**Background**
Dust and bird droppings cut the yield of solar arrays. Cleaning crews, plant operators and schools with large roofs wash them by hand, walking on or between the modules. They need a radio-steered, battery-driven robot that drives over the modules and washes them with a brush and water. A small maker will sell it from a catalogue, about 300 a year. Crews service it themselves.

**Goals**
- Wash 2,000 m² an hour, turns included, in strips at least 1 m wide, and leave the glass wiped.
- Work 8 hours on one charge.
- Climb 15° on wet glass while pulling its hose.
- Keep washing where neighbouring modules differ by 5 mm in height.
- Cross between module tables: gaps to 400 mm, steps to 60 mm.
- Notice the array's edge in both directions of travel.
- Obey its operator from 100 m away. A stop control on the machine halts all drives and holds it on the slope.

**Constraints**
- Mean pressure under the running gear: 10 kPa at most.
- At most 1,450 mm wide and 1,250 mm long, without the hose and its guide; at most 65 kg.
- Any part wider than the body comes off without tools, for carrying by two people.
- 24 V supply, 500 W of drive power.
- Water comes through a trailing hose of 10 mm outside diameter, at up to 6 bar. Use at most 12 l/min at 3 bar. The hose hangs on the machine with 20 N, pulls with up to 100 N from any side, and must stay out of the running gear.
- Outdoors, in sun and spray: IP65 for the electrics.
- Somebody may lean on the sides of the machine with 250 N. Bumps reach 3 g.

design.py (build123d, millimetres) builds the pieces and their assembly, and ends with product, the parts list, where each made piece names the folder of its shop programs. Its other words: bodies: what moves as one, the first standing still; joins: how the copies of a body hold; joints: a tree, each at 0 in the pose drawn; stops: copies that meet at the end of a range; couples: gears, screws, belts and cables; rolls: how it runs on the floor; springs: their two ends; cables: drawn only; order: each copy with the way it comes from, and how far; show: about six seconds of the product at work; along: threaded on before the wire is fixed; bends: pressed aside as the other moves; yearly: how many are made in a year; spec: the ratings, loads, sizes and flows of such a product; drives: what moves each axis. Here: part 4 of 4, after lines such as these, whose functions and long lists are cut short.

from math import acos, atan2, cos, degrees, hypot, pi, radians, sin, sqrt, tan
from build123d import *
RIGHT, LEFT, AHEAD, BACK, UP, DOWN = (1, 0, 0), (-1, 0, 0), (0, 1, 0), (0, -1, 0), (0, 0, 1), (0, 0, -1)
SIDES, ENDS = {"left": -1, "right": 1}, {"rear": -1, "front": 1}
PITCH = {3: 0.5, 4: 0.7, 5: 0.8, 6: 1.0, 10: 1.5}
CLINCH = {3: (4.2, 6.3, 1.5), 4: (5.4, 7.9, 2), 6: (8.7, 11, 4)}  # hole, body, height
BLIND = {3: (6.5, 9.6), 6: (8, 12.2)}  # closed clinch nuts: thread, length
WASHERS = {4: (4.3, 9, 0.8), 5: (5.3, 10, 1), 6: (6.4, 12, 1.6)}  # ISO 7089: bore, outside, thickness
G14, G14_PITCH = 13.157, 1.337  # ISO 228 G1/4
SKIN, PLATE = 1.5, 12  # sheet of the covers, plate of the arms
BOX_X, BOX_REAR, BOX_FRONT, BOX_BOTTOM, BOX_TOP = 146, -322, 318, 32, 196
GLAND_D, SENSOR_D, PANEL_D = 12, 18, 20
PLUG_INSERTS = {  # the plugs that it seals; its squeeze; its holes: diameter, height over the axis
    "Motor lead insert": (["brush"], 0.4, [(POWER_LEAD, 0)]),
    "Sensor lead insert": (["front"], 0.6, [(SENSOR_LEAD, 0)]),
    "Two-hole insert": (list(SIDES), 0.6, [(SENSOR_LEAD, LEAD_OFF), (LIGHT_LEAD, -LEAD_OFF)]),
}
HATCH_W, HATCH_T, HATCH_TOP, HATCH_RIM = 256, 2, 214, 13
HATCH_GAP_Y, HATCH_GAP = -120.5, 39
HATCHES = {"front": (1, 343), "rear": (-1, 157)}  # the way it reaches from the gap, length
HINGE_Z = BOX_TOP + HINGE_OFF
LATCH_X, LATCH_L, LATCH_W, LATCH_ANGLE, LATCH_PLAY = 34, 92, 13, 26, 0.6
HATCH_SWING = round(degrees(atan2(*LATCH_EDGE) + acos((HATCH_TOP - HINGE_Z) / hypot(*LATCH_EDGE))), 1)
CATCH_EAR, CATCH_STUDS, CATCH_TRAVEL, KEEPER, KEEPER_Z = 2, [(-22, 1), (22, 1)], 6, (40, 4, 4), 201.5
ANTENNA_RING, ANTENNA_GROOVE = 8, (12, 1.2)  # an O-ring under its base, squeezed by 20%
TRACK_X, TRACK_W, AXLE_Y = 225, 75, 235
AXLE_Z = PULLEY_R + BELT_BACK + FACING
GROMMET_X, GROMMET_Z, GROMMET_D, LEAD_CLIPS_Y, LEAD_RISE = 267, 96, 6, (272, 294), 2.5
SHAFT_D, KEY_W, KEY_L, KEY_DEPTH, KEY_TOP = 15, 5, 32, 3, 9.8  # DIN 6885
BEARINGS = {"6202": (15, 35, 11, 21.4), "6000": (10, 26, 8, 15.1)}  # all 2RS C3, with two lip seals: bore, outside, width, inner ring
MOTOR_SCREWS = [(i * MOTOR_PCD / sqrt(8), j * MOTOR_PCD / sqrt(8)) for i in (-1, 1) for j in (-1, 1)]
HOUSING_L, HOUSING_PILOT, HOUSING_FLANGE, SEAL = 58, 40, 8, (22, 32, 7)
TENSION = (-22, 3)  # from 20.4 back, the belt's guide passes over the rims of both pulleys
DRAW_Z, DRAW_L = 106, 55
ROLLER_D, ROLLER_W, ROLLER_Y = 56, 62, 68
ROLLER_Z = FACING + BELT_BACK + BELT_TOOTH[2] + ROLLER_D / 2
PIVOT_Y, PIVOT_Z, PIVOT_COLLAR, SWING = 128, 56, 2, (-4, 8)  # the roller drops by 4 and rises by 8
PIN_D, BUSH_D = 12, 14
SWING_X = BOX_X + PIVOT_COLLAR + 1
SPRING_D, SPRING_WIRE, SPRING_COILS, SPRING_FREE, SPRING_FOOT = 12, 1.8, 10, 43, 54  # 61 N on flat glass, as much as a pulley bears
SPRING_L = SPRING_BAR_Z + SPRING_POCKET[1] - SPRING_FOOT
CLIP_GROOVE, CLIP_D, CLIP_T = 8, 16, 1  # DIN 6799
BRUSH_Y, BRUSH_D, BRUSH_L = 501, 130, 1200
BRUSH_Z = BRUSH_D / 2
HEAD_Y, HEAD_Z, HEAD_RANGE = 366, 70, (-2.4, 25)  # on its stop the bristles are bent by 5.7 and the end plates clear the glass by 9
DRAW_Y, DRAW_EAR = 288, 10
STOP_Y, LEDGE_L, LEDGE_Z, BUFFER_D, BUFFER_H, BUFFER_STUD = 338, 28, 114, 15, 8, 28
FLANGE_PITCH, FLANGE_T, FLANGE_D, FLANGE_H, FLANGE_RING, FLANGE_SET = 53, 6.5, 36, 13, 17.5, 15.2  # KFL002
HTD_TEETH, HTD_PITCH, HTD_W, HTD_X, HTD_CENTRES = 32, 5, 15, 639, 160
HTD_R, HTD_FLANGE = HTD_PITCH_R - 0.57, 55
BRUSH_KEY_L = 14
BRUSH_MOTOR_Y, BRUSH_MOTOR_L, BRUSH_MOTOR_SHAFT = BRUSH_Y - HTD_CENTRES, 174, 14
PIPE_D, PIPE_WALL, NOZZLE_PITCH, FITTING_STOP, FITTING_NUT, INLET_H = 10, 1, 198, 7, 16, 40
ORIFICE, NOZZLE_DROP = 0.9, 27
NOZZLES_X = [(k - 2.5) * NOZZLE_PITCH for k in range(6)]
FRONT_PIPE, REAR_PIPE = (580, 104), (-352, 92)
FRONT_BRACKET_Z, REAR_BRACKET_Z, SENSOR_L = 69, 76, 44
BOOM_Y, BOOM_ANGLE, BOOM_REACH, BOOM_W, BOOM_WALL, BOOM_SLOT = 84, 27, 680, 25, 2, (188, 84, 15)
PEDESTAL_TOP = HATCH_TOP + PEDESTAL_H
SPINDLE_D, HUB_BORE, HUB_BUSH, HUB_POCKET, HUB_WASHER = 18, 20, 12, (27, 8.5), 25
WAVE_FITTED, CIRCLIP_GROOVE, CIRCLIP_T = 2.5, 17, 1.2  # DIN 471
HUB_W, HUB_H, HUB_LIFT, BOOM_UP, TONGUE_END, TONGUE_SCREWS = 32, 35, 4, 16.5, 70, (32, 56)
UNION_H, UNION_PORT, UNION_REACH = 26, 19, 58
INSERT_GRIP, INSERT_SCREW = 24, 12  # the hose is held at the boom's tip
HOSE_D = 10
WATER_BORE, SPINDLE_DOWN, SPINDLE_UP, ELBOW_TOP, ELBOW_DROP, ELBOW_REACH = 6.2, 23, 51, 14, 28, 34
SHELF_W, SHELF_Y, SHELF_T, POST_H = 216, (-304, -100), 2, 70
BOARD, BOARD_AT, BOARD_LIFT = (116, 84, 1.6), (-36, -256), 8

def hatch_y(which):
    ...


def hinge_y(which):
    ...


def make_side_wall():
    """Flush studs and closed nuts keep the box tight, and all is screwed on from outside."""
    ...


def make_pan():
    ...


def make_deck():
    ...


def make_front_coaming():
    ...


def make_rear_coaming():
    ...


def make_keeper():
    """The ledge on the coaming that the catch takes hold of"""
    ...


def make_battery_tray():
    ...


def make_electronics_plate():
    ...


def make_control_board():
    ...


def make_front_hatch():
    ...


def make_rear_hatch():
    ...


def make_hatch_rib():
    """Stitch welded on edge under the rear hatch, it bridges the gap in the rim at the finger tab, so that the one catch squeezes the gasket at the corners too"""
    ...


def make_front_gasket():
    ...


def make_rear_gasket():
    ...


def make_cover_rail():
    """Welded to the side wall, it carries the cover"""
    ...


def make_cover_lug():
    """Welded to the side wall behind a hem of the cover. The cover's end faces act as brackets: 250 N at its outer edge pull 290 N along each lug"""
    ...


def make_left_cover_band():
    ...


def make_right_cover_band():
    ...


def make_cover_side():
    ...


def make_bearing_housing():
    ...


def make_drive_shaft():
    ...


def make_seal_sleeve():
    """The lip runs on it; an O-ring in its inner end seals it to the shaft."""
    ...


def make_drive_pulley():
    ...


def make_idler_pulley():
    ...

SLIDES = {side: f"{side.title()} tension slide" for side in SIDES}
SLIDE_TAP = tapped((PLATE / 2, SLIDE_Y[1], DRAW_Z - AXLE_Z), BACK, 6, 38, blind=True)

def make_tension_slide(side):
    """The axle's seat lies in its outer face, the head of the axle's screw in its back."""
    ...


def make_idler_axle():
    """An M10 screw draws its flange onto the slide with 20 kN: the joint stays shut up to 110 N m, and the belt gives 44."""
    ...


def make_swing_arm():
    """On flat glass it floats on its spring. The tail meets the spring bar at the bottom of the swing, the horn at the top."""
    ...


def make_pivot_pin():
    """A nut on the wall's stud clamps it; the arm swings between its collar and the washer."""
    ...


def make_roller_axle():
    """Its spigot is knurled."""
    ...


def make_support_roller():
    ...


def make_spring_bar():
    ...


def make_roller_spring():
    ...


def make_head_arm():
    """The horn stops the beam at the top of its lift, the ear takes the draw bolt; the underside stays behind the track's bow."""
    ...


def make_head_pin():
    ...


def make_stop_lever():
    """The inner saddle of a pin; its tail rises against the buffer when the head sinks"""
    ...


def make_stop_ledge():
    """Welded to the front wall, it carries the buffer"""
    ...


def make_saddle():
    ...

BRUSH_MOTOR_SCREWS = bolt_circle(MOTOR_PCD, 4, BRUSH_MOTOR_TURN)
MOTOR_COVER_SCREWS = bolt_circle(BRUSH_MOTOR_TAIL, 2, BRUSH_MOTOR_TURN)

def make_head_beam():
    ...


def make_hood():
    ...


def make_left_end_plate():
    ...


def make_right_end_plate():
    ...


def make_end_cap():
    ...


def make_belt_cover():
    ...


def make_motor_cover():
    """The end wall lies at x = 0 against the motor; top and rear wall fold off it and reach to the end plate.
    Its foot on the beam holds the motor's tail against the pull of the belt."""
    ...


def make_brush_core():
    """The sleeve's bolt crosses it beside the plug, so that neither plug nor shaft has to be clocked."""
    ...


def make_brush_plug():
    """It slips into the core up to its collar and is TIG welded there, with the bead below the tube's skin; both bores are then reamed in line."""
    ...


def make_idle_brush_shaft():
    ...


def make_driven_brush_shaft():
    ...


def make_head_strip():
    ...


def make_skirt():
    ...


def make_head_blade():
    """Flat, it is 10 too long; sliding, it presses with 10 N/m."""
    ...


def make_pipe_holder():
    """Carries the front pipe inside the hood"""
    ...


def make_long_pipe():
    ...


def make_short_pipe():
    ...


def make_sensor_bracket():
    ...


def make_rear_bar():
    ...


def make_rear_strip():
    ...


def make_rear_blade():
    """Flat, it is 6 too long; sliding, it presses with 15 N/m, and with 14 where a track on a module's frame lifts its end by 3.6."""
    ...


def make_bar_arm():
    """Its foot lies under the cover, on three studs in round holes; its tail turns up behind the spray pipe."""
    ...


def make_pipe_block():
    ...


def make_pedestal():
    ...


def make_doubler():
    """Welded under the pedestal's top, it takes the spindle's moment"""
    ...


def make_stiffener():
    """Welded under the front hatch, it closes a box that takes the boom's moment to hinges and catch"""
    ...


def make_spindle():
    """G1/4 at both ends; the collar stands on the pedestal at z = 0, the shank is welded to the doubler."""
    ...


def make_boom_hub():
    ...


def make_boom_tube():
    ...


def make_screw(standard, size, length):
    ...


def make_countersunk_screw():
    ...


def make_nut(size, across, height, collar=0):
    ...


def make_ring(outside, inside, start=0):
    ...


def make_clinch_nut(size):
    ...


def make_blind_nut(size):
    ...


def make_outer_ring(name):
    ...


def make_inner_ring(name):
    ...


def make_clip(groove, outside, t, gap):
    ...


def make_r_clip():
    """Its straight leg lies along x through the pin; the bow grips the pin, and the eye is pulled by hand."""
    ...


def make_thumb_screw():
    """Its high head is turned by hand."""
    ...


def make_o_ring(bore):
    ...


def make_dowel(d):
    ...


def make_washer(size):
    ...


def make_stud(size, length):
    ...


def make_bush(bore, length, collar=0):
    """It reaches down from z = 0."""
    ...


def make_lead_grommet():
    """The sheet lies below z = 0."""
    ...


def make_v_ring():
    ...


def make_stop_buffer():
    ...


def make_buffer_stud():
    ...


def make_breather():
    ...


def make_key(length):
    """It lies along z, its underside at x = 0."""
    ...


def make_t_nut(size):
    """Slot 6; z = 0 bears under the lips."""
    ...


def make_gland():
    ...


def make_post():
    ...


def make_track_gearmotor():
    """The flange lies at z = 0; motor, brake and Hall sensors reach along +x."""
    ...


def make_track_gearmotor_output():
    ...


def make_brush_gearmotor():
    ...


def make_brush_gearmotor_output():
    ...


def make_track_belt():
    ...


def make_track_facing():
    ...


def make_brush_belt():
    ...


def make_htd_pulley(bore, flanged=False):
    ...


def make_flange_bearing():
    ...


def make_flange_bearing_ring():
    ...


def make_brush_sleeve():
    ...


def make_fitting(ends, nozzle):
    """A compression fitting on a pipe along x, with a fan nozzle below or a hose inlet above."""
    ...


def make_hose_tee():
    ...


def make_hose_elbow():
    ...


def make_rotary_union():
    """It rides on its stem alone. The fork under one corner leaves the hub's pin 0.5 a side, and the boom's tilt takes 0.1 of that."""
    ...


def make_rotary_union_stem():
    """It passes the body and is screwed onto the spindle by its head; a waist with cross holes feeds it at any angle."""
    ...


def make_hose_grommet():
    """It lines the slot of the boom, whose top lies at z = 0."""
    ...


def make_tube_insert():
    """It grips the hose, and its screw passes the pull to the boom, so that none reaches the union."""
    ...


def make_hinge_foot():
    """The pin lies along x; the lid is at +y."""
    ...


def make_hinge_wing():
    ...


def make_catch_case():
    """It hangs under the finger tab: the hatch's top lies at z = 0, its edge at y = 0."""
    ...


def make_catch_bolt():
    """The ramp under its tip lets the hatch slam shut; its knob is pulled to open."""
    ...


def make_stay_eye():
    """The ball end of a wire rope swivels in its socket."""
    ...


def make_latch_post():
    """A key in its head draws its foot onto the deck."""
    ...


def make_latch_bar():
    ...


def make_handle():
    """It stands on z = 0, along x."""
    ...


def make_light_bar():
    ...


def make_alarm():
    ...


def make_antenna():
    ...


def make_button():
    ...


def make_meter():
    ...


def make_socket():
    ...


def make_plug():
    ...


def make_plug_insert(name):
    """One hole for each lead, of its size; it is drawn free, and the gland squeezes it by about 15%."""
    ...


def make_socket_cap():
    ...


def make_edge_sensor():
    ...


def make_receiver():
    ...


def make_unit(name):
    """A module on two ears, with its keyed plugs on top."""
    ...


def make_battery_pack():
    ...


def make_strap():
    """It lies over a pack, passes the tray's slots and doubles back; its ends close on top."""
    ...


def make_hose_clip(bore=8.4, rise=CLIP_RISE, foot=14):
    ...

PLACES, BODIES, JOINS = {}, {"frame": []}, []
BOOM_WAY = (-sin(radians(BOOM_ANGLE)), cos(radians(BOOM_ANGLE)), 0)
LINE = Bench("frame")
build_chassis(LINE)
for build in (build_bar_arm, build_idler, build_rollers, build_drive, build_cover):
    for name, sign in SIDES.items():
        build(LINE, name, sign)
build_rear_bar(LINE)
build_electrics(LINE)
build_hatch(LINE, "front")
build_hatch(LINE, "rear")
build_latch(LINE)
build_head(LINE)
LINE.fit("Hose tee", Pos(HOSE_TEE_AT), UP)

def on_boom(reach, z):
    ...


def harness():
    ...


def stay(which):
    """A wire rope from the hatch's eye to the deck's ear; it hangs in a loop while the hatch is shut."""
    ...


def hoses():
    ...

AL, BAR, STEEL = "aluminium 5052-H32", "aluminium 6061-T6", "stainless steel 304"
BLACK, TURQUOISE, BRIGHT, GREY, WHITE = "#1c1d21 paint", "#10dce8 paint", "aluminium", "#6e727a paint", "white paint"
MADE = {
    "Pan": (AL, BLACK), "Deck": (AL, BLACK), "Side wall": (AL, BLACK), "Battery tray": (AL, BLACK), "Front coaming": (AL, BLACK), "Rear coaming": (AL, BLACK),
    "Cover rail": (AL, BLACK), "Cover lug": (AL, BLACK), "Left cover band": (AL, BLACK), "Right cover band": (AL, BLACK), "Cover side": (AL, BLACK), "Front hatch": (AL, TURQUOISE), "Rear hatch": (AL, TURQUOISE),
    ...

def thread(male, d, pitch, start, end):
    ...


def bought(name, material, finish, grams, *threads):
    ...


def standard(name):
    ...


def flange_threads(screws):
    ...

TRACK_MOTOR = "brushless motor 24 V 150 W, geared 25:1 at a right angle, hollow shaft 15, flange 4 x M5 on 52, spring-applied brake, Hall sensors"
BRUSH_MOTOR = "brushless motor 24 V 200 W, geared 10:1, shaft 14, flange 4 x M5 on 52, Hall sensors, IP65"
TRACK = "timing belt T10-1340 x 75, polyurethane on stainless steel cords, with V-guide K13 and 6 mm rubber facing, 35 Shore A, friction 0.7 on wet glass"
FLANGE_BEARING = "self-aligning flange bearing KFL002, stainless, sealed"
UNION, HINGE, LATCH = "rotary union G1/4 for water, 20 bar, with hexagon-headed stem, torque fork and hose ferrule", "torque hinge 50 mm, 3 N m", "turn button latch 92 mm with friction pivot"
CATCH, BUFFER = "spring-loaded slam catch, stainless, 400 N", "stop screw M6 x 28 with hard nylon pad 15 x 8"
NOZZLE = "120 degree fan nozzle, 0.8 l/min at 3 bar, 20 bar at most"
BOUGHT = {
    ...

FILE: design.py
    **{f"Blind nut M{size}": bought(f"closed-end self-clinching nut M{size}", STEEL, STEEL, size - 2, thread(False, size, PITCH[size], -0.9, depth)) for size, (depth, _) in BLIND.items()},
    **{f"{ring} ring {name}": standard(f"BEARING {name}") for name in BEARINGS for ring in ("Inner", "Outer")},
    "E-clip 8": standard(f"DIN6799 {CLIP_GROOVE}"), "O-ring 15x1.5": {"bought": "ORING 15x1.5", "material": "rubber NBR", "finish": "black rubber"},
    "O-ring 8x1.5": {"bought": "ORING 8x1.5", "material": "rubber EPDM", "finish": "black rubber"},
    **{f"T-nut M{size}": bought(f"T-slot nut M{size} with spring ball, slot 6", STEEL, STEEL, 3, thread(False, size, PITCH[size], 1, -3.8)) for size in (4, 5)},
    "Nut M6": standard("ISO4032 M6"), "Lock nut M4": standard("ISO10511 M4"), "Lock nut M5": standard("ISO7040 M5"), "Lock nut M6": standard("ISO7040 M6"),
    **{f"Washer M{size}": standard(f"ISO7089 M{size}") for size in WASHERS},
    # The studs are pressed in before the sheets are coated
    **{f"Stud {size}": {**standard(f"STUD {size}"), "finish": finish} for size, finish in (("M4x10", BLACK), ("M4x12", TURQUOISE), ("M5x12", STEEL), ("M6x20", STEEL), ("M6x30", STEEL))},
    "Cover screw M4x8": {**standard("ISO7380 M4x8"), "finish": "blackened steel"},
    "Sealing washer M5": bought("bonded sealing washer 5.7 x 9 x 1, stainless with NBR lip", STEEL, STEEL, 0.3),
    "R-clip": {**bought("spring clip (R-clip) 2.5 for a 12 mm pin", "stainless spring steel 301", STEEL, 4), "flexible": True},
    "Thumb screw M5x16": bought("knurled thumb screw M5 x 16 with nylon patch, head 16", STEEL, STEEL, 19, thread(True, 5, PITCH[5], 0, -16)),
    "Circlip 18": {**bought("circlip DIN 471 18 x 1.2", "stainless spring steel 301", STEEL, 1), "flexible": True},
    "Shim ring": bought("shim ring DIN 988 18 x 25 x 1", STEEL, STEEL, 2),
    "Wave spring": bought("nested wave spring washer 19 x 25, free height 4, 300 N at 2.5", "stainless spring steel 301", STEEL, 2),
    "Friction washer": bought("friction washer 18.2 x 26 x 1, 0.35 on steel when wet", "phenolic laminate", "#5a4030 plastic", 0.5),
    "Standoff M3x8": standard("STANDOFF M3x8"), "Spring guide": standard("ISO2338 6x16"), "Union pin": standard("ISO2338 3x16"),
    "Cable gland": {"bought": "GLAND M12", "finish": "black plastic"},
    "Gland nut M12": bought("gland lock nut M12 x 1.5", "PA6", "black plastic", 1, thread(False, GLAND_D, 1.5, 0, 4)),
    "Sensor nut M18": bought("sensor lock nut M18 x 1", "PA6", "black plastic", 2, thread(False, SENSOR_D, 1, 0, 4)),
    "Panel nut M20": bought("panel lock nut M20 x 1.5", "PA6", "black plastic", 2, thread(False, PANEL_D, 1.5, 0, 5)),
    "Draw bolt M6x55": bought("socket cap screw M6 x 55, threaded to the head", STEEL, STEEL, 14, thread(True, 6, 1, 0, -DRAW_L)),
    "Large washer M6": bought("washer ISO 7093 6.4 x 18", STEEL, STEEL, 3),
    "End washer": bought("shaft end washer 6.6 x 28 x 3", STEEL, STEEL, 14),
    "Key 5x5x32": bought("parallel key DIN 6885 A 5 x 5 x 32", STEEL, STEEL, 6),
    "Key 5x5x14": bought("parallel key DIN 6885 A 5 x 5 x 14", STEEL, STEEL, 3),
    "Flange bush": bought("bronze-backed PTFE flange bush 12 x 14 x 12", "phosphor bronze", "phosphor bronze", 5),
    "Lower boom bush": bought("bronze-backed PTFE bush 18 x 20 x 12", "phosphor bronze", "phosphor bronze", 6),
    "Upper boom bush": bought("bronze-backed PTFE flange bush 18 x 20 x 12", "phosphor bronze", "phosphor bronze", 8),
    "Stop buffer": bought(BUFFER, "PA6", "black plastic", 2), "Buffer stud": bought(BUFFER, STEEL, STEEL, 7, thread(True, 6, 1, -BUFFER_H, -BUFFER_H - BUFFER_STUD)),
    "Breather": bought("membrane breather M12 x 1.5, IP67", "PA6", "black plastic", 3, thread(True, GLAND_D, 1.5, 0, -10)),
    "Shaft seal": bought("radial shaft seal 22 x 32 x 7", "rubber NBR", "black rubber", 5),
    "Splash ring": bought("V-ring seal V-14A", "rubber NBR", "black rubber", 1),
    "Post": bought("hexagon spacer M4 x 70", BAR, BRIGHT, 8, thread(False, 4, 0.7, 0, 10), thread(False, 4, 0.7, POST_H, POST_H - 10)),
    "Track gearmotor": bought(TRACK_MOTOR, BAR, "dark grey paint", 2400, *flange_threads(MOTOR_SCREWS)),
    "Track gearmotor output": bought(TRACK_MOTOR, "alloy steel 42CrMo4", "steel", 100),
    "Brush gearmotor": bought(BRUSH_MOTOR, BAR, "dark grey paint", 1750, *flange_threads(BRUSH_MOTOR_SCREWS),
                              *[thread(False, 4, 0.7, (x, y, -BRUSH_MOTOR_L), (x, y, 10 - BRUSH_MOTOR_L)) for x, y in MOTOR_COVER_SCREWS]),
    "Brush gearmotor output": bought(BRUSH_MOTOR, "alloy steel 42CrMo4", "steel", 100),
    "Track belt": bought(TRACK, "TPU", "white plastic", 590), "Track facing": bought(TRACK, "rubber EPDM", "black rubber", 560),
    "Brush belt": bought("timing belt HTD 5M-480 x 15", "rubber CR", "black rubber", 29),
    **{name: bought(f"timing pulley HTD 5M, {HTD_TEETH} teeth, {form}, bore {d} with keyway", BAR, BRIGHT, 80, thread(False, 4, 0.7, (0, d / 2, 0), (0, HTD_R - 1, 0)))
       for name, d, form in (("Motor pulley", BRUSH_MOTOR_SHAFT, "plain"), ("Brush pulley", SHAFT_D, "two flanges"))},
    "Flange bearing": bought(FLANGE_BEARING, STEEL, STEEL, 60),
    "Flange bearing ring": bought(FLANGE_BEARING, STEEL, STEEL, 25, thread(False, 4, 0.7, (SHAFT_D / 2, 0, FLANGE_SET), (12, 0, FLANGE_SET))),
    "Brush sleeve": bought("roller brush sleeve 130 x 1200, nylon bristles in a polypropylene tube, bore 50", "PP", "#202226 plastic", 1300),
    "Nozzle tee": bought(f"compression tee 10 mm with {NOZZLE}", STEEL, STEEL, 48),
    "Nozzle elbow": bought(f"compression end elbow 10 mm with {NOZZLE}", STEEL, STEEL, 36),
    "Inlet tee": bought("compression tee 10 mm with push-in inlet for 8 mm hose, 20 bar", STEEL, STEEL, 55),
    "Hose tee": bought("push-in hose tee 8 mm, 20 bar", "PBT-GF30", "black plastic", 12),
    "Hose elbow": bought("elbow G1/4 with quick coupling for 8 mm hose, 20 bar", STEEL, STEEL, 60, thread(False, G14, G14_PITCH, -ELBOW_TOP, -ELBOW_TOP - 12)),
    "Hose grommet": bought("oval grommet 84 x 15 for 2 mm sheet", "rubber EPDM", "black rubber", 3),
    "Tube insert": bought("strain-relief insert for square tube 25 x 2, grips a 10 mm hose, with M4 brass bush", "PA6", "black plastic", 10,
                          thread(False, 4, PITCH[4], (BOOM_W / 2 - BOOM_WALL, 0, -INSERT_SCREW), (HOSE_D / 2, 0, -INSERT_SCREW))),
    "Hose clip": bought("self-adhesive hose and cable clip 8 mm", "PA6", "black plastic", 1),
    "Lead clip": bought("self-adhesive cable clip 3 mm", "PA6", "black plastic", 0.3),
    "Lead grommet": bought("grommet for a 6 mm hole in 1.5 mm sheet", "rubber EPDM", "black rubber", 0.2),
    "Rotary union": bought(UNION, STEEL, STEEL, 140), "Rotary union stem": bought(UNION, STEEL, STEEL, 45, thread(False, G14, G14_PITCH, 2.5, 13.5)),
    "Hinge foot": bought(HINGE, "zinc", "black paint", 15), "Hinge wing": bought(HINGE, "zinc", STEEL, 13),
    "Latch post": bought(LATCH, STEEL, "black paint", 15, thread(True, 6, 1, 0, -9)), "Latch bar": bought(LATCH, STEEL, "black paint", 36),
    "Catch case": bought(CATCH, STEEL, "black paint", 24), "Catch bolt": bought(CATCH, STEEL, "black paint", 13),
    "Stay eye": bought("M4 eye of a wire rope stay 2 mm", STEEL, STEEL, 1.2),
    "Handle": bought("bow handle, 120 centres, counterbored for M6", STEEL, STEEL, 150),
    "Light bar": bought("LED light bar 24 V 3 W, IP67", "PC", "#20e0f0 plastic", 45),
    "Alarm dome": bought("sound and light alarm 24 V 2 W, IP65", "PC", "white plastic", 45, thread(True, PANEL_D, 1.5, 0, -10)),
    "Antenna": bought("low-profile antenna 433 MHz, potted, with an O-ring groove in its base, IP67", "ASA", "black plastic", 10, thread(True, 6, 1, 0, -9)),
    "Stop button": bought("latching push button switch 24 V 3 A with green lamp, IP67", STEEL, "#9ff0c8 plastic", 25, thread(True, PANEL_D, 1.5, 0, -14)),
    "Voltage display": bought("panel voltmeter 24 V 0.3 W, IP65", "ABS", "#2c2c40 plastic", 20),
    "Head socket": bought("panel socket, 9 poles, with a coding key that is set, 30 V 20 A, IP67", "PA6", "black plastic", 18, thread(True, PANEL_D, 1.5, 0, -12), thread(True, 18, 1, 4, 13)),
    "Head plug": bought("cable plug, 9 poles, with a coding key that is set, 30 V 20 A, IP67", "PA6", "black plastic", 22, thread(False, 18, 1, 4, 13)),
    **{name: bought("gland sealing insert 11 for leads of " + " and ".join(f"{d} mm" for d, _ in leads), "rubber EPDM", "black rubber", 0.6) for name, (_, _, leads) in PLUG_INSERTS.items()},
    "Charge socket": bought("panel socket for the charger, 2 poles, 30 V 20 A, IP67", "PA6", "black plastic", 18, thread(True, PANEL_D, 1.5, 0, -12), thread(True, 18, 1, 4, 13)),
    "Socket cap": bought("screw cap for a panel socket, IP67", "PA6", "black plastic", 4, thread(False, 18, 1, 4, 13)),
    "Edge sensor": bought("ultrasonic sensor M18, 24 V 0.6 W, 20 to 300 mm, NPN pulse-width output, IP67", "PBT-GF30", "black plastic", 25, thread(True, SENSOR_D, 1, 0, SENSOR_L)),
    "Radio receiver": bought("radio receiver 433 MHz, 5 V 0.3 W, serial output", "ABS", "black plastic", 18),
    "Motor driver": bought("brushless motor driver 24 V 15 A, 30 A peak, with brake output and opto-isolated signals", BAR, "#30343a paint", 190),
    "Fuse module": bought("fuse module 24 V with a combiner for two packs that passes braking current back, 40 A, 20 A and 3 A fuses", "PBT-GF30 V0", "black plastic", 90),
    "Contactor": bought("single-pole contactor 50 A in the plus line, with a through terminal for minus, coil 24 V 3 W", "PBT-GF30 V0", "black plastic", 110),
    "Bus block": bought("two-pole distribution terminal block 60 A", "PBT-GF30 V0", "grey plastic", 45),
    "Battery pack": bought("lithium battery pack 24 V 58 Ah, 7S20P 18650, with protection board and thermistor", "ABS", "#2a62c8 plastic", 7900),
    "Battery strap": {**bought("hook-and-loop webbing strap 25 mm", "fabric", "black fabric", 20), "flexible": True},
}


def placed(piece, shape):
    return [place * shape for place in PLACES[piece]]


if __name__ == "__main__":
    assembly = Compound(children=[
        *placed("Pan", make_pan()),  # Pan
        *placed("Stud M4x10", make_stud(4, 10)),  # Stud M4x10
        *placed("Battery tray", make_battery_tray()),  # Battery tray
        *placed("Side wall", make_side_wall()),  # Side wall
        *placed("Stud M6x20", make_stud(6, 20)),  # Stud M6x20
        *placed("Blind nut M6", make_blind_nut(6)),  # Blind nut M6
        *placed("Stud M6x30", make_stud(6, 30)),  # Stud M6x30
        *placed("Cover rail", make_cover_rail()),  # Cover rail
        *placed("Cover lug", make_cover_lug()),  # Cover lug
        *placed("Clinch nut M6", make_clinch_nut(6)),  # Clinch nut M6
        *placed("Deck", make_deck()),  # Deck
        *placed("Blind nut M3", make_blind_nut(3)),  # Blind nut M3
        *placed("Stop ledge", make_stop_ledge()),  # Stop ledge
        *placed("Clinch nut M3", make_clinch_nut(3)),  # Clinch nut M3
        *placed("Front coaming", make_front_coaming()),  # Front coaming
        *placed("Keeper", make_keeper()),  # Keeper
        *placed("Rear coaming", make_rear_coaming()),  # Rear coaming
        *placed("Head arm", make_head_arm()),  # Head arm
        *placed("Button screw M6x16", make_screw("ISO7380", 6, 16)),  # Button screw M6x16
        *placed("Flange bush", make_bush(PIN_D, PLATE, 20)),  # Flange bush
        *placed("Stop buffer", make_stop_buffer()),  # Stop buffer
        *placed("Buffer stud", make_buffer_stud()),  # Buffer stud
        *placed("Nut M6", make_nut(6, 10, 5.2)),  # Nut M6
        *placed("Draw bolt M6x55", make_screw("ISO4762", 6, DRAW_L)),  # Draw bolt M6x55
        *placed("Lock nut M6", make_nut(6, 10, 5.2, 1.8)),  # Lock nut M6
        *placed("Left tension slide", make_tension_slide("left")),  # Left tension slide
        *placed("Right tension slide", make_tension_slide("right")),  # Right tension slide
        *placed("Idler axle", make_idler_axle()),  # Idler axle
        *placed("Countersunk screw M10x25", make_countersunk_screw()),  # Countersunk screw M10x25
        *placed("Washer M6", make_washer(6)),  # Washer M6
        *placed("Cap screw M6x22", make_screw("ISO4762", 6, 22)),  # Cap screw M6x22
        *placed("Idler pulley", make_idler_pulley()),  # Idler pulley
        *placed("Inner ring 6202", make_inner_ring("6202")),  # Inner ring 6202
        *placed("Outer ring 6202", make_outer_ring("6202")),  # Outer ring 6202
        *placed("Large washer M6", make_ring([(18, 1.6)], 6.4)),  # Large washer M6
        *placed("Cap screw M6x16", make_screw("ISO4762", 6, 16)),  # Cap screw M6x16
        *placed("Pivot pin", make_pivot_pin()),  # Pivot pin
        *placed("Swing arm", make_swing_arm()),  # Swing arm
        *placed("Spring guide", make_dowel(6)),  # Spring guide
        *placed("Roller axle", make_roller_axle()),  # Roller axle
        *placed("Support roller", make_support_roller()),  # Support roller
        *placed("Inner ring 6000", make_inner_ring("6000")),  # Inner ring 6000
        *placed("Outer ring 6000", make_outer_ring("6000")),  # Outer ring 6000
        *placed("E-clip 8", make_clip(CLIP_GROOVE, CLIP_D, CLIP_T, 6.7)),  # E-clip 8
        *placed("Roller spring", make_roller_spring()),  # Roller spring
        *placed("Spring bar", make_spring_bar()),  # Spring bar
        *placed("Cap screw M6x30", make_screw("ISO4762", 6, 30)),  # Cap screw M6x30
        *placed("Track gearmotor", make_track_gearmotor()),  # Track gearmotor
        *placed("Track gearmotor output", make_track_gearmotor_output()),  # Track gearmotor output
        *placed("Drive shaft", make_drive_shaft()),  # Drive shaft
        *placed("Bearing housing", make_bearing_housing()),  # Bearing housing
        *placed("O-ring 15x1.5", make_o_ring(SHAFT_D)),  # O-ring 15x1.5
        *placed("Seal sleeve", make_seal_sleeve()),  # Seal sleeve
        *placed("Shaft seal", make_ring([(SEAL[1] + 0.2, SEAL[2])], SEAL[0])),  # Shaft seal
        *placed("Key 5x5x32", make_key(KEY_L)),  # Key 5x5x32
        *placed("Sealing washer M5", make_ring([(9, 1)], 5.7)),  # Sealing washer M5
        *placed("Cap screw M5x20", make_screw("ISO4762", 5, 20)),  # Cap screw M5x20
        *placed("Drive pulley", make_drive_pulley()),  # Drive pulley
        *placed("End washer", make_ring([(28, 3)], 6.6)),  # End washer
        *placed("Track belt", make_track_belt()),  # Track belt
        *placed("Track facing", make_track_facing()),  # Track facing
        *placed("Cable gland", make_gland()),  # Cable gland
        *placed("Breather", make_breather()),  # Breather
        *placed("Gland nut M12", make_nut(GLAND_D, 15, 4)),  # Gland nut M12
        *placed("Left cover band", make_left_cover_band()),  # Left cover band
        *placed("Right cover band", make_right_cover_band()),  # Right cover band
        *placed("Lead grommet", make_lead_grommet()),  # Lead grommet
        *placed("Cover side", make_cover_side()),  # Cover side
        *placed("Light bar", make_light_bar()),  # Light bar
        *placed("Lead clip", make_hose_clip(3.2, LEAD_RISE, 10)),  # Lead clip
        *placed("Cover screw M4x8", make_screw("ISO7380", 4, 8)),  # Cover screw M4x8
        *placed("Handle", make_handle()),  # Handle
        *placed("Hose clip", make_hose_clip()),  # Hose clip
        *placed("Rear bar", make_rear_bar()),  # Rear bar
        *placed("Rear blade", make_rear_blade()),  # Rear blade
        *placed("Rear strip", make_rear_strip()),  # Rear strip
        *placed("Button screw M4x20", make_screw("ISO7380", 4, 20)),  # Button screw M4x20
        *placed("Button screw M4x16", make_screw("ISO7380", 4, 16)),  # Button screw M4x16
        *placed("Lock nut M4", make_nut(4, 7, 3.2, 1.8)),  # Lock nut M4
        *placed("Sensor bracket", make_sensor_bracket()),  # Sensor bracket
        *placed("Edge sensor", make_edge_sensor()),  # Edge sensor
        *placed("Sensor nut M18", make_nut(SENSOR_D, 24, 4)),  # Sensor nut M18
        *placed("Nozzle elbow", make_fitting((1,), True)),  # Nozzle elbow
        *placed("Long pipe", make_long_pipe()),  # Long pipe
        *placed("Pipe block", make_pipe_block()),  # Pipe block
        *placed("Set screw M4x8", make_screw("ISO4026", 4, 8)),  # Set screw M4x8
        *placed("Nozzle tee", make_fitting((-1, 1), True)),  # Nozzle tee
        *placed("Short pipe", make_short_pipe()),  # Short pipe
        *placed("Inlet tee", make_fitting((-1, 1), False)),  # Inlet tee
        *placed("Bar arm", make_bar_arm()),  # Bar arm
        *placed("Button screw M5x12", make_screw("ISO7380", 5, 12)),  # Button screw M5x12
        *placed("Button screw M4x12", make_screw("ISO7380", 4, 12)),  # Button screw M4x12
        *placed("Washer M5", make_washer(5)),  # Washer M5
        *placed("Hexagon bolt M5x12", make_screw("ISO4017", 5, 12)),  # Hexagon bolt M5x12
        *placed("Thumb screw M5x16", make_thumb_screw()),  # Thumb screw M5x16
        *placed("Head socket", make_socket()),  # Head socket
        *placed("Panel nut M20", make_nut(PANEL_D, 24, 5)),  # Panel nut M20
        *placed("Head plug", make_plug()),  # Head plug
        *placed("Motor lead insert", make_plug_insert("Motor lead insert")),  # Motor lead insert
        *placed("Sensor lead insert", make_plug_insert("Sensor lead insert")),  # Sensor lead insert
        *placed("Two-hole insert", make_plug_insert("Two-hole insert")),  # Two-hole insert
        *placed("Charge socket", make_socket()),  # Charge socket
        *placed("Socket cap", make_socket_cap()),  # Socket cap
        *placed("Stop button", make_button()),  # Stop button
        *placed("Voltage display", make_meter()),  # Voltage display
        *placed("Radio receiver", make_receiver()),  # Radio receiver
        *placed("Post", make_post()),  # Post
        *placed("Button screw M4x10", make_screw("ISO7380", 4, 10)),  # Button screw M4x10
        *placed("Electronics plate", make_electronics_plate()),  # Electronics plate
        *placed("Standoff M3x8", make_ring([(CLINCH[3][0], BOARD_LIFT)], 3)),  # Standoff M3x8
        *placed("Motor driver", make_unit("Motor driver")),  # Motor driver
        *placed("Fuse module", make_unit("Fuse module")),  # Fuse module
        *placed("Contactor", make_unit("Contactor")),  # Contactor
        *placed("Bus block", make_unit("Bus block")),  # Bus block
        *placed("Button screw M3x8", make_screw("ISO7380", 3, 8)),  # Button screw M3x8
        *placed("Control board", make_control_board()),  # Control board
        *placed("Battery pack", make_battery_pack()),  # Battery pack
        *placed("Battery strap", make_strap()),  # Battery strap
        *placed("Front hatch", make_front_hatch()),  # Front hatch
        *placed("Stud M4x12", make_stud(4, 12)),  # Stud M4x12
        *placed("Stud M5x12", make_stud(5, 12)),  # Stud M5x12
        *placed("Catch case", make_catch_case()),  # Catch case
        *placed("Catch bolt", make_catch_bolt()),  # Catch bolt
        *placed("Hinge foot", make_hinge_foot()),  # Hinge foot
        *placed("Hinge wing", make_hinge_wing()),  # Hinge wing
        *placed("Front gasket", make_front_gasket()),  # Front gasket
        *placed("Alarm dome", make_alarm()),  # Alarm dome
        *placed("Pedestal", make_pedestal()),  # Pedestal
        *placed("Doubler", make_doubler()),  # Doubler
        *placed("Spindle", make_spindle()),  # Spindle
        *placed("Hose elbow", make_hose_elbow()),  # Hose elbow
        *placed("Stiffener", make_stiffener()),  # Stiffener
        *placed("Boom hub", make_boom_hub()),  # Boom hub
        *placed("Friction washer", make_ring([(26, 1)], SPINDLE_D + 0.2)),  # Friction washer

        *placed("Lower boom bush", make_bush(SPINDLE_D, HUB_BUSH)),  # Lower boom bush
        *placed("Upper boom bush", make_bush(SPINDLE_D, HUB_BUSH, 26)),  # Upper boom bush
        *placed("Boom tube", make_boom_tube()),  # Boom tube
        *placed("Hose grommet", make_hose_grommet()),  # Hose grommet
        *placed("Tube insert", make_tube_insert()),  # Tube insert
        *placed("Shim ring", make_ring([(HUB_WASHER, 1)], SPINDLE_D + 0.1)),  # Shim ring
        *placed("Wave spring", make_ring([(HUB_WASHER, WAVE_FITTED)], SPINDLE_D + 1)),  # Wave spring
        *placed("Circlip 18", make_clip(CIRCLIP_GROOVE, 22, CIRCLIP_T, 3)),  # Circlip 18
        *placed("Rotary union", make_rotary_union()),  # Rotary union
        *placed("Rotary union stem", make_rotary_union_stem()),  # Rotary union stem
        *placed("Union pin", make_dowel(3)),  # Union pin
        *placed("Stay eye", make_stay_eye()),  # Stay eye
        *placed("Button screw M3x10", make_screw("ISO7380", 3, 10)),  # Button screw M3x10
        *placed("Rear hatch", make_rear_hatch()),  # Rear hatch
        *placed("Hatch rib", make_hatch_rib()),  # Hatch rib
        *placed("Rear gasket", make_rear_gasket()),  # Rear gasket
        *placed("Antenna", make_antenna()),  # Antenna
        *placed("O-ring 8x1.5", make_o_ring(ANTENNA_RING)),  # O-ring 8x1.5
        *placed("Latch post", make_latch_post()),  # Latch post
        *placed("Latch bar", make_latch_bar()),  # Latch bar
        *placed("Head beam", make_head_beam()),  # Head beam
        *placed("T-nut M4", make_t_nut(4)),  # T-nut M4
        *placed("T-nut M5", make_t_nut(5)),  # T-nut M5
        *placed("Head blade", make_head_blade()),  # Head blade
        *placed("Head strip", make_head_strip()),  # Head strip
        *placed("Stop lever", make_stop_lever()),  # Stop lever
        *placed("Saddle", make_saddle()),  # Saddle
        *placed("Button screw M5x35", make_screw("ISO7380", 5, 35)),  # Button screw M5x35
        *placed("Left end plate", make_left_end_plate()),  # Left end plate
        *placed("Clinch nut M4", make_clinch_nut(4)),  # Clinch nut M4
        *placed("Flange bearing", make_flange_bearing()),  # Flange bearing
        *placed("Flange bearing ring", make_flange_bearing_ring()),  # Flange bearing ring
        *placed("Button screw M5x16", make_screw("ISO7380", 5, 16)),  # Button screw M5x16
        *placed("Brush core", make_brush_core()),  # Brush core
        *placed("Brush sleeve", make_brush_sleeve()),  # Brush sleeve
        *placed("Brush plug", make_brush_plug()),  # Brush plug
        *placed("Idle brush shaft", make_idle_brush_shaft()),  # Idle brush shaft
        *placed("Cap screw M5x65", make_screw("ISO4762", 5, 65)),  # Cap screw M5x65
        *placed("Lock nut M5", make_nut(5, 8, 4.7, 1.5)),  # Lock nut M5
        *placed("Splash ring", make_v_ring()),  # Splash ring
        *placed("Driven brush shaft", make_driven_brush_shaft()),  # Driven brush shaft
        *placed("Right end plate", make_right_end_plate()),  # Right end plate
        *placed("Set screw M4x4", make_screw("ISO4026", 4, 4)),  # Set screw M4x4
        *placed("Hood", make_hood()),  # Hood
        *placed("Pipe holder", make_pipe_holder()),  # Pipe holder
        *placed("Set screw M4x5", make_screw("ISO4026", 4, 5)),  # Set screw M4x5
        *placed("Skirt", make_skirt()),  # Skirt
        *placed("Button screw M4x6", make_screw("ISO7380", 4, 6)),  # Button screw M4x6
        *placed("Brush gearmotor", make_brush_gearmotor()),  # Brush gearmotor
        *placed("Brush gearmotor output", make_brush_gearmotor_output()),  # Brush gearmotor output
        *placed("Key 5x5x14", make_key(BRUSH_KEY_L)),  # Key 5x5x14
        *placed("Motor pulley", make_htd_pulley(BRUSH_MOTOR_SHAFT)),  # Motor pulley
        *placed("Brush pulley", make_htd_pulley(SHAFT_D, flanged=True)),  # Brush pulley
        *placed("Brush belt", make_brush_belt()),  # Brush belt
        *placed("Motor cover", make_motor_cover()),  # Motor cover
        *placed("Button screw M5x8", make_screw("ISO7380", 5, 8)),  # Button screw M5x8
        *placed("Washer M4", make_washer(4)),  # Washer M4
        *placed("Button screw M4x8", make_screw("ISO7380", 4, 8)),  # Button screw M4x8
        *placed("End cap", make_end_cap()),  # End cap
        *placed("Cap screw M4x10", make_screw("ISO4762", 4, 10)),  # Cap screw M4x10
        *placed("Belt cover", make_belt_cover()),  # Belt cover
        *placed("Head pin", make_head_pin()),  # Head pin
        *placed("R-clip", make_r_clip()),  # R-clip
        *placed("Hose tee", make_hose_tee()),  # Hose tee
    ])

CORNERS = [(side, end) for side in SIDES for end in ENDS]


def hinge(name, on, point, axis=RIGHT, **more):
    return {"name": name, "type": "hinge", "on": on, "moves": name, "at": list(point), "axis": list(axis), **more}


def slide(*how, **more):
    return {**hinge(*how, **more), "type": "slide"}


def driving(mm, **more):
    return {"roll": mm, **{f"{side} {end} roller": round(360 * mm / (pi * ROLLER_D)) for side, end in CORNERS}, **more}


def spring_ends(side, end):
    return [(SIDES[side] * (SWING_X + PLATE / 2), ENDS[end] * ROLLER_Y, z) for z in (SPRING_FOOT, SPRING_FOOT + SPRING_L)]


PIECES = {name: {"folder": name.lower().replace(" ", "_"), "material": material, "finish": finish} for name, (material, finish) in MADE.items()}
for name in SLIDES.values():
    PIECES[name]["threads"] = [thread(False, 6, PITCH[6], SLIDE_TAP["at"], tuple(Vector(SLIDE_TAP["at"]) + Vector(BACK) * SLIDE_TAP["tap_depth"]))]

product = {
    "name": "Solar panel cleaning robot",
    "yearly": 300,
    "pieces": {**PIECES, **BOUGHT},
    "bodies": BODIES,
    "joins": JOINS,
    "joints": [
        *[hinge(f"{side} drive", "frame", (i * TRACK_X, -AXLE_Y, AXLE_Z), LEFT) for side, i in SIDES.items()],
        *[hinge(f"{side} draw bolt", "frame", (i * (BOX_X + PLATE / 2), DRAW_Y, DRAW_Z), BACK, range=[360 * t / PITCH[6] for t in TENSION]) for side, i in SIDES.items()],
        # Each belt is drawn to 300 N a run, at which 25 N sink the middle of its upper run by 10; the draw bolt then takes 0.7 N m.
        *[slide(f"{side} slide", "frame", (i * BOX_X, AXLE_Y, AXLE_Z), AHEAD, range=list(TENSION)) for side, i in SIDES.items()],
        *[hinge(f"{side} idler", f"{side} slide", (i * TRACK_X, AXLE_Y, AXLE_Z), LEFT) for side, i in SIDES.items()],
        *[hinge(f"{side} {end} arm", "frame", (SIDES[side] * SWING_X, ENDS[end] * PIVOT_Y, PIVOT_Z), (-ENDS[end], 0, 0), range=list(SWING), holds_by="load") for side, end in CORNERS],  # the glass bears against the springs
        *[hinge(f"{side} {end} roller", f"{side} {end} arm", (SIDES[side] * TRACK_X, ENDS[end] * ROLLER_Y, ROLLER_Z), LEFT) for side, end in CORNERS],
        hinge("head", "frame", (0, HEAD_Y, HEAD_Z), range=list(HEAD_RANGE), holds_by="load"),  # the glass carries the brush
        hinge("brush", "head", (0, BRUSH_Y, BRUSH_Z)),
        hinge("brush motor", "head", (HTD_X, BRUSH_MOTOR_Y, BRUSH_Z)),
        hinge("latch", "frame", (LATCH_X, HATCH_GAP_Y, HATCH_TOP), DOWN, holds_by=["Latch post-1", "Latch bar-1"]),
        *[hinge(f"{which} hatch", "frame", (0, hinge_y(which), HINGE_Z), (way, 0, 0), range=[0, HATCH_SWING], after={"latch": 90 - LATCH_ANGLE, f"{which} catch": CATCH_TRAVEL},
                holds_by=[f"Hinge foot-{2 - way}", f"Hinge wing-{2 - way}"]) for which, (way, _) in HATCHES.items()],
        *[slide(f"{which} catch", f"{which} hatch", (0, hatch_y(which) + way * length / 2, KEEPER_Z), (0, way, 0), range=[0, CATCH_TRAVEL], holds_by=[f"Catch case-{k}", f"Catch bolt-{k}"])
          for k, (which, (way, length)) in enumerate(HATCHES.items(), 1)],
        hinge("boom", "front hatch", (0, BOOM_Y, PEDESTAL_TOP), UP, holds_by=["Friction washer-1", "Boom hub-1"]),
    ],
    "stops": [
        {"joint": "head", "at": HEAD_RANGE[0], "between": ["Stop lever-1", "Stop buffer-1"]},
        {"joint": "head", "at": HEAD_RANGE[1], "between": ["Head beam-1", "Head arm-1"]},
        *[{"joint": f"{side} {end} arm", "at": angle, "between": [f"Swing arm-{k + 1}", f"Spring bar-{k // 2 + 1}"]} for k, (side, end) in enumerate(CORNERS) for angle in SWING],
        *[{"joint": f"{side} slide", "at": travel, "between": [f"{SLIDES[side]}-1", f"Cap screw M6x22-{4 * k + 1}"]} for k, side in enumerate(SIDES) for travel in TENSION],
        *[{"joint": f"{which} catch", "at": travel, "between": [f"Catch bolt-{k}", f"Catch case-{k}"]} for k, which in enumerate(HATCHES, 1) for travel in (0, CATCH_TRAVEL)],
        # A wire rope stay comes taut and takes the hand's force just before the hatch meets the latch bar
        *[{"joint": f"{which} hatch", "at": HATCH_SWING, "between": [f"{which.title()} hatch-1", "Latch bar-1"]} for which in HATCHES],
    ],
    "couples": [
        *[{"follows": f"{side} idler", "drive": f"{side} drive", "between": [f"Idler pulley-{k + 1}", f"Drive pulley-{k + 1}"], "belt": f"Track belt-{k + 1}"} for k, side in enumerate(SIDES)],
        *[{"follows": f"{side} slide", "drive": f"{side} draw bolt", "ratio": PITCH[6] / 360, "between": [f"{SLIDES[side]}-1", f"Draw bolt M6x55-{k + 1}"]} for k, side in enumerate(SIDES)],
        {"follows": "brush motor", "drive": "brush", "between": ["Motor pulley-1", "Brush pulley-1"], "belt": "Brush belt-1"},
    ],
    "bends": [[f"Track belt-{k // 2 + 1}", f"Support roller-{k + 1}"] for k in range(len(CORNERS))],  # a roller that drops takes the lower run with it
    "springs": [{"copy": f"Roller spring-{k + 1}", "from": [f"{side} {end} arm", spring_ends(side, end)[0]], "to": ["frame", spring_ends(side, end)[1]]} for k, (side, end) in enumerate(CORNERS)],
    "rolls": {"along": list(AHEAD), "wheels": [[f"{side} drive", f"Drive pulley-{k + 1}"] for k, side in enumerate(SIDES)]},
    # Tracks: 150 W at 3000 rpm through 25:1 at 80%; 120 rpm on 400 mm a turn is 48 m/min. Brush: 200 W through 10:1 at 90%, 300 rpm, 224 N in its belt.
    # Uphill the brush turns with the travel, and so helps the tracks.
    "drives": [
        *[{"joint": f"{side} drive", "by": [f"Track gearmotor-{k + 1}", f"Track gearmotor output-{k + 1}"], "rated": 9.5, "peak": 19, "speed": 720, "brake": True} for k, side in enumerate(SIDES)],
        {"joint": "brush", "by": ["Brush gearmotor-1", "Brush gearmotor output-1"], "rated": 5.7, "peak": 11, "speed": 1800},
    ],
    # 24 V, 40 A: two packs, combiner and fuse, contactor in the plus line, bus block, three drivers (15 A, 30 A peak); 21 A at rated power.
    # 29.4 V, 20 A: charge socket on the front wall, fuse module, packs. Every lead of both rails is 2 x 4 mm2 in silicone, which the 40 A fuse protects.
    # 24 V, 3 A: fuse module, control board, stop button; behind the button lie the contactor's coil, alarm and display, and behind a resettable fuse each the sensors and the lights.
    # 5 V, 1 A: converter on the control board, for its processor and the radio receiver. The drivers' signals are opto-isolated and carry no return current.
    # Track motors: drivers 1 and 2, each by one lead with phases, Hall sensors and brake. Brush motor: driver 3, through a socket on the front wall.
    # Edge sensors: an input of the board each; the front one through a socket, each front corner one with its cover's light through another, the three rear ones through a gland each.
    # Each rear lead parts by hand at a screwed M8 coupling, IP67, between its gland and the sensor.
    # A sensor gives its distance as pulses; a steady level, from a cut, shorted or wet lead, counts as an edge. Each lead has its own hole in its plug's seal.
    # On the control board, supply, contactor, display, receiver and button each have a header that takes no other plug.
    # The stop button opens the contactor; the drivers lose their supply and both brakes close.
    "cables": harness() + hoses() + [stay(which) for which in HATCHES],
    # Screws without a lock nut, other than the thumb screws, are set with thread locker; the bearing housings sit on liquid gasket,
    # and the pipe threads on sealant. None of these is listed as a join
    "order": LINE.steps,
    "show": [
        {"move": driving(500, brush=1800, boom=50), "seconds": 2.5, "steady": True},
        {"move": driving(650, brush=2520, head=20, boom=110), "seconds": 1},
        {"move": driving(150, brush=3600, head=0, boom=200), "seconds": 2.5},
    ],
    "spec": {
        "grams": 51000, "volts": 24, "watts": 500, "ip": 65,
        "loads": [{"on": "Boom tube-1", "newtons": n, "way": list(way), "at": list(on_boom(BOOM_REACH, BOOM_UP))} for n, way in ((20, DOWN), (100, BOOM_WAY))],  # the hose's weight and pull
        "flows": [
            {"of": "water", "bar": 6, "in": list(on_boom(UNION_REACH - 2, HUB_H + UNION_PORT)), "out": [0, BOOM_Y + ELBOW_REACH - 2, PEDESTAL_TOP - ELBOW_DROP], "bore": 3},
            *[{"of": "water", "bar": 6, "in": [inlet, y, z + INLET_H - 2], "out": [NOZZLES_X[0], y, z - NOZZLE_DROP + 1], "bore": 0.8} for inlet, (y, z) in ((0, FRONT_PIPE), (NOZZLE_PITCH, REAR_PIPE))],
        ],
    },
}
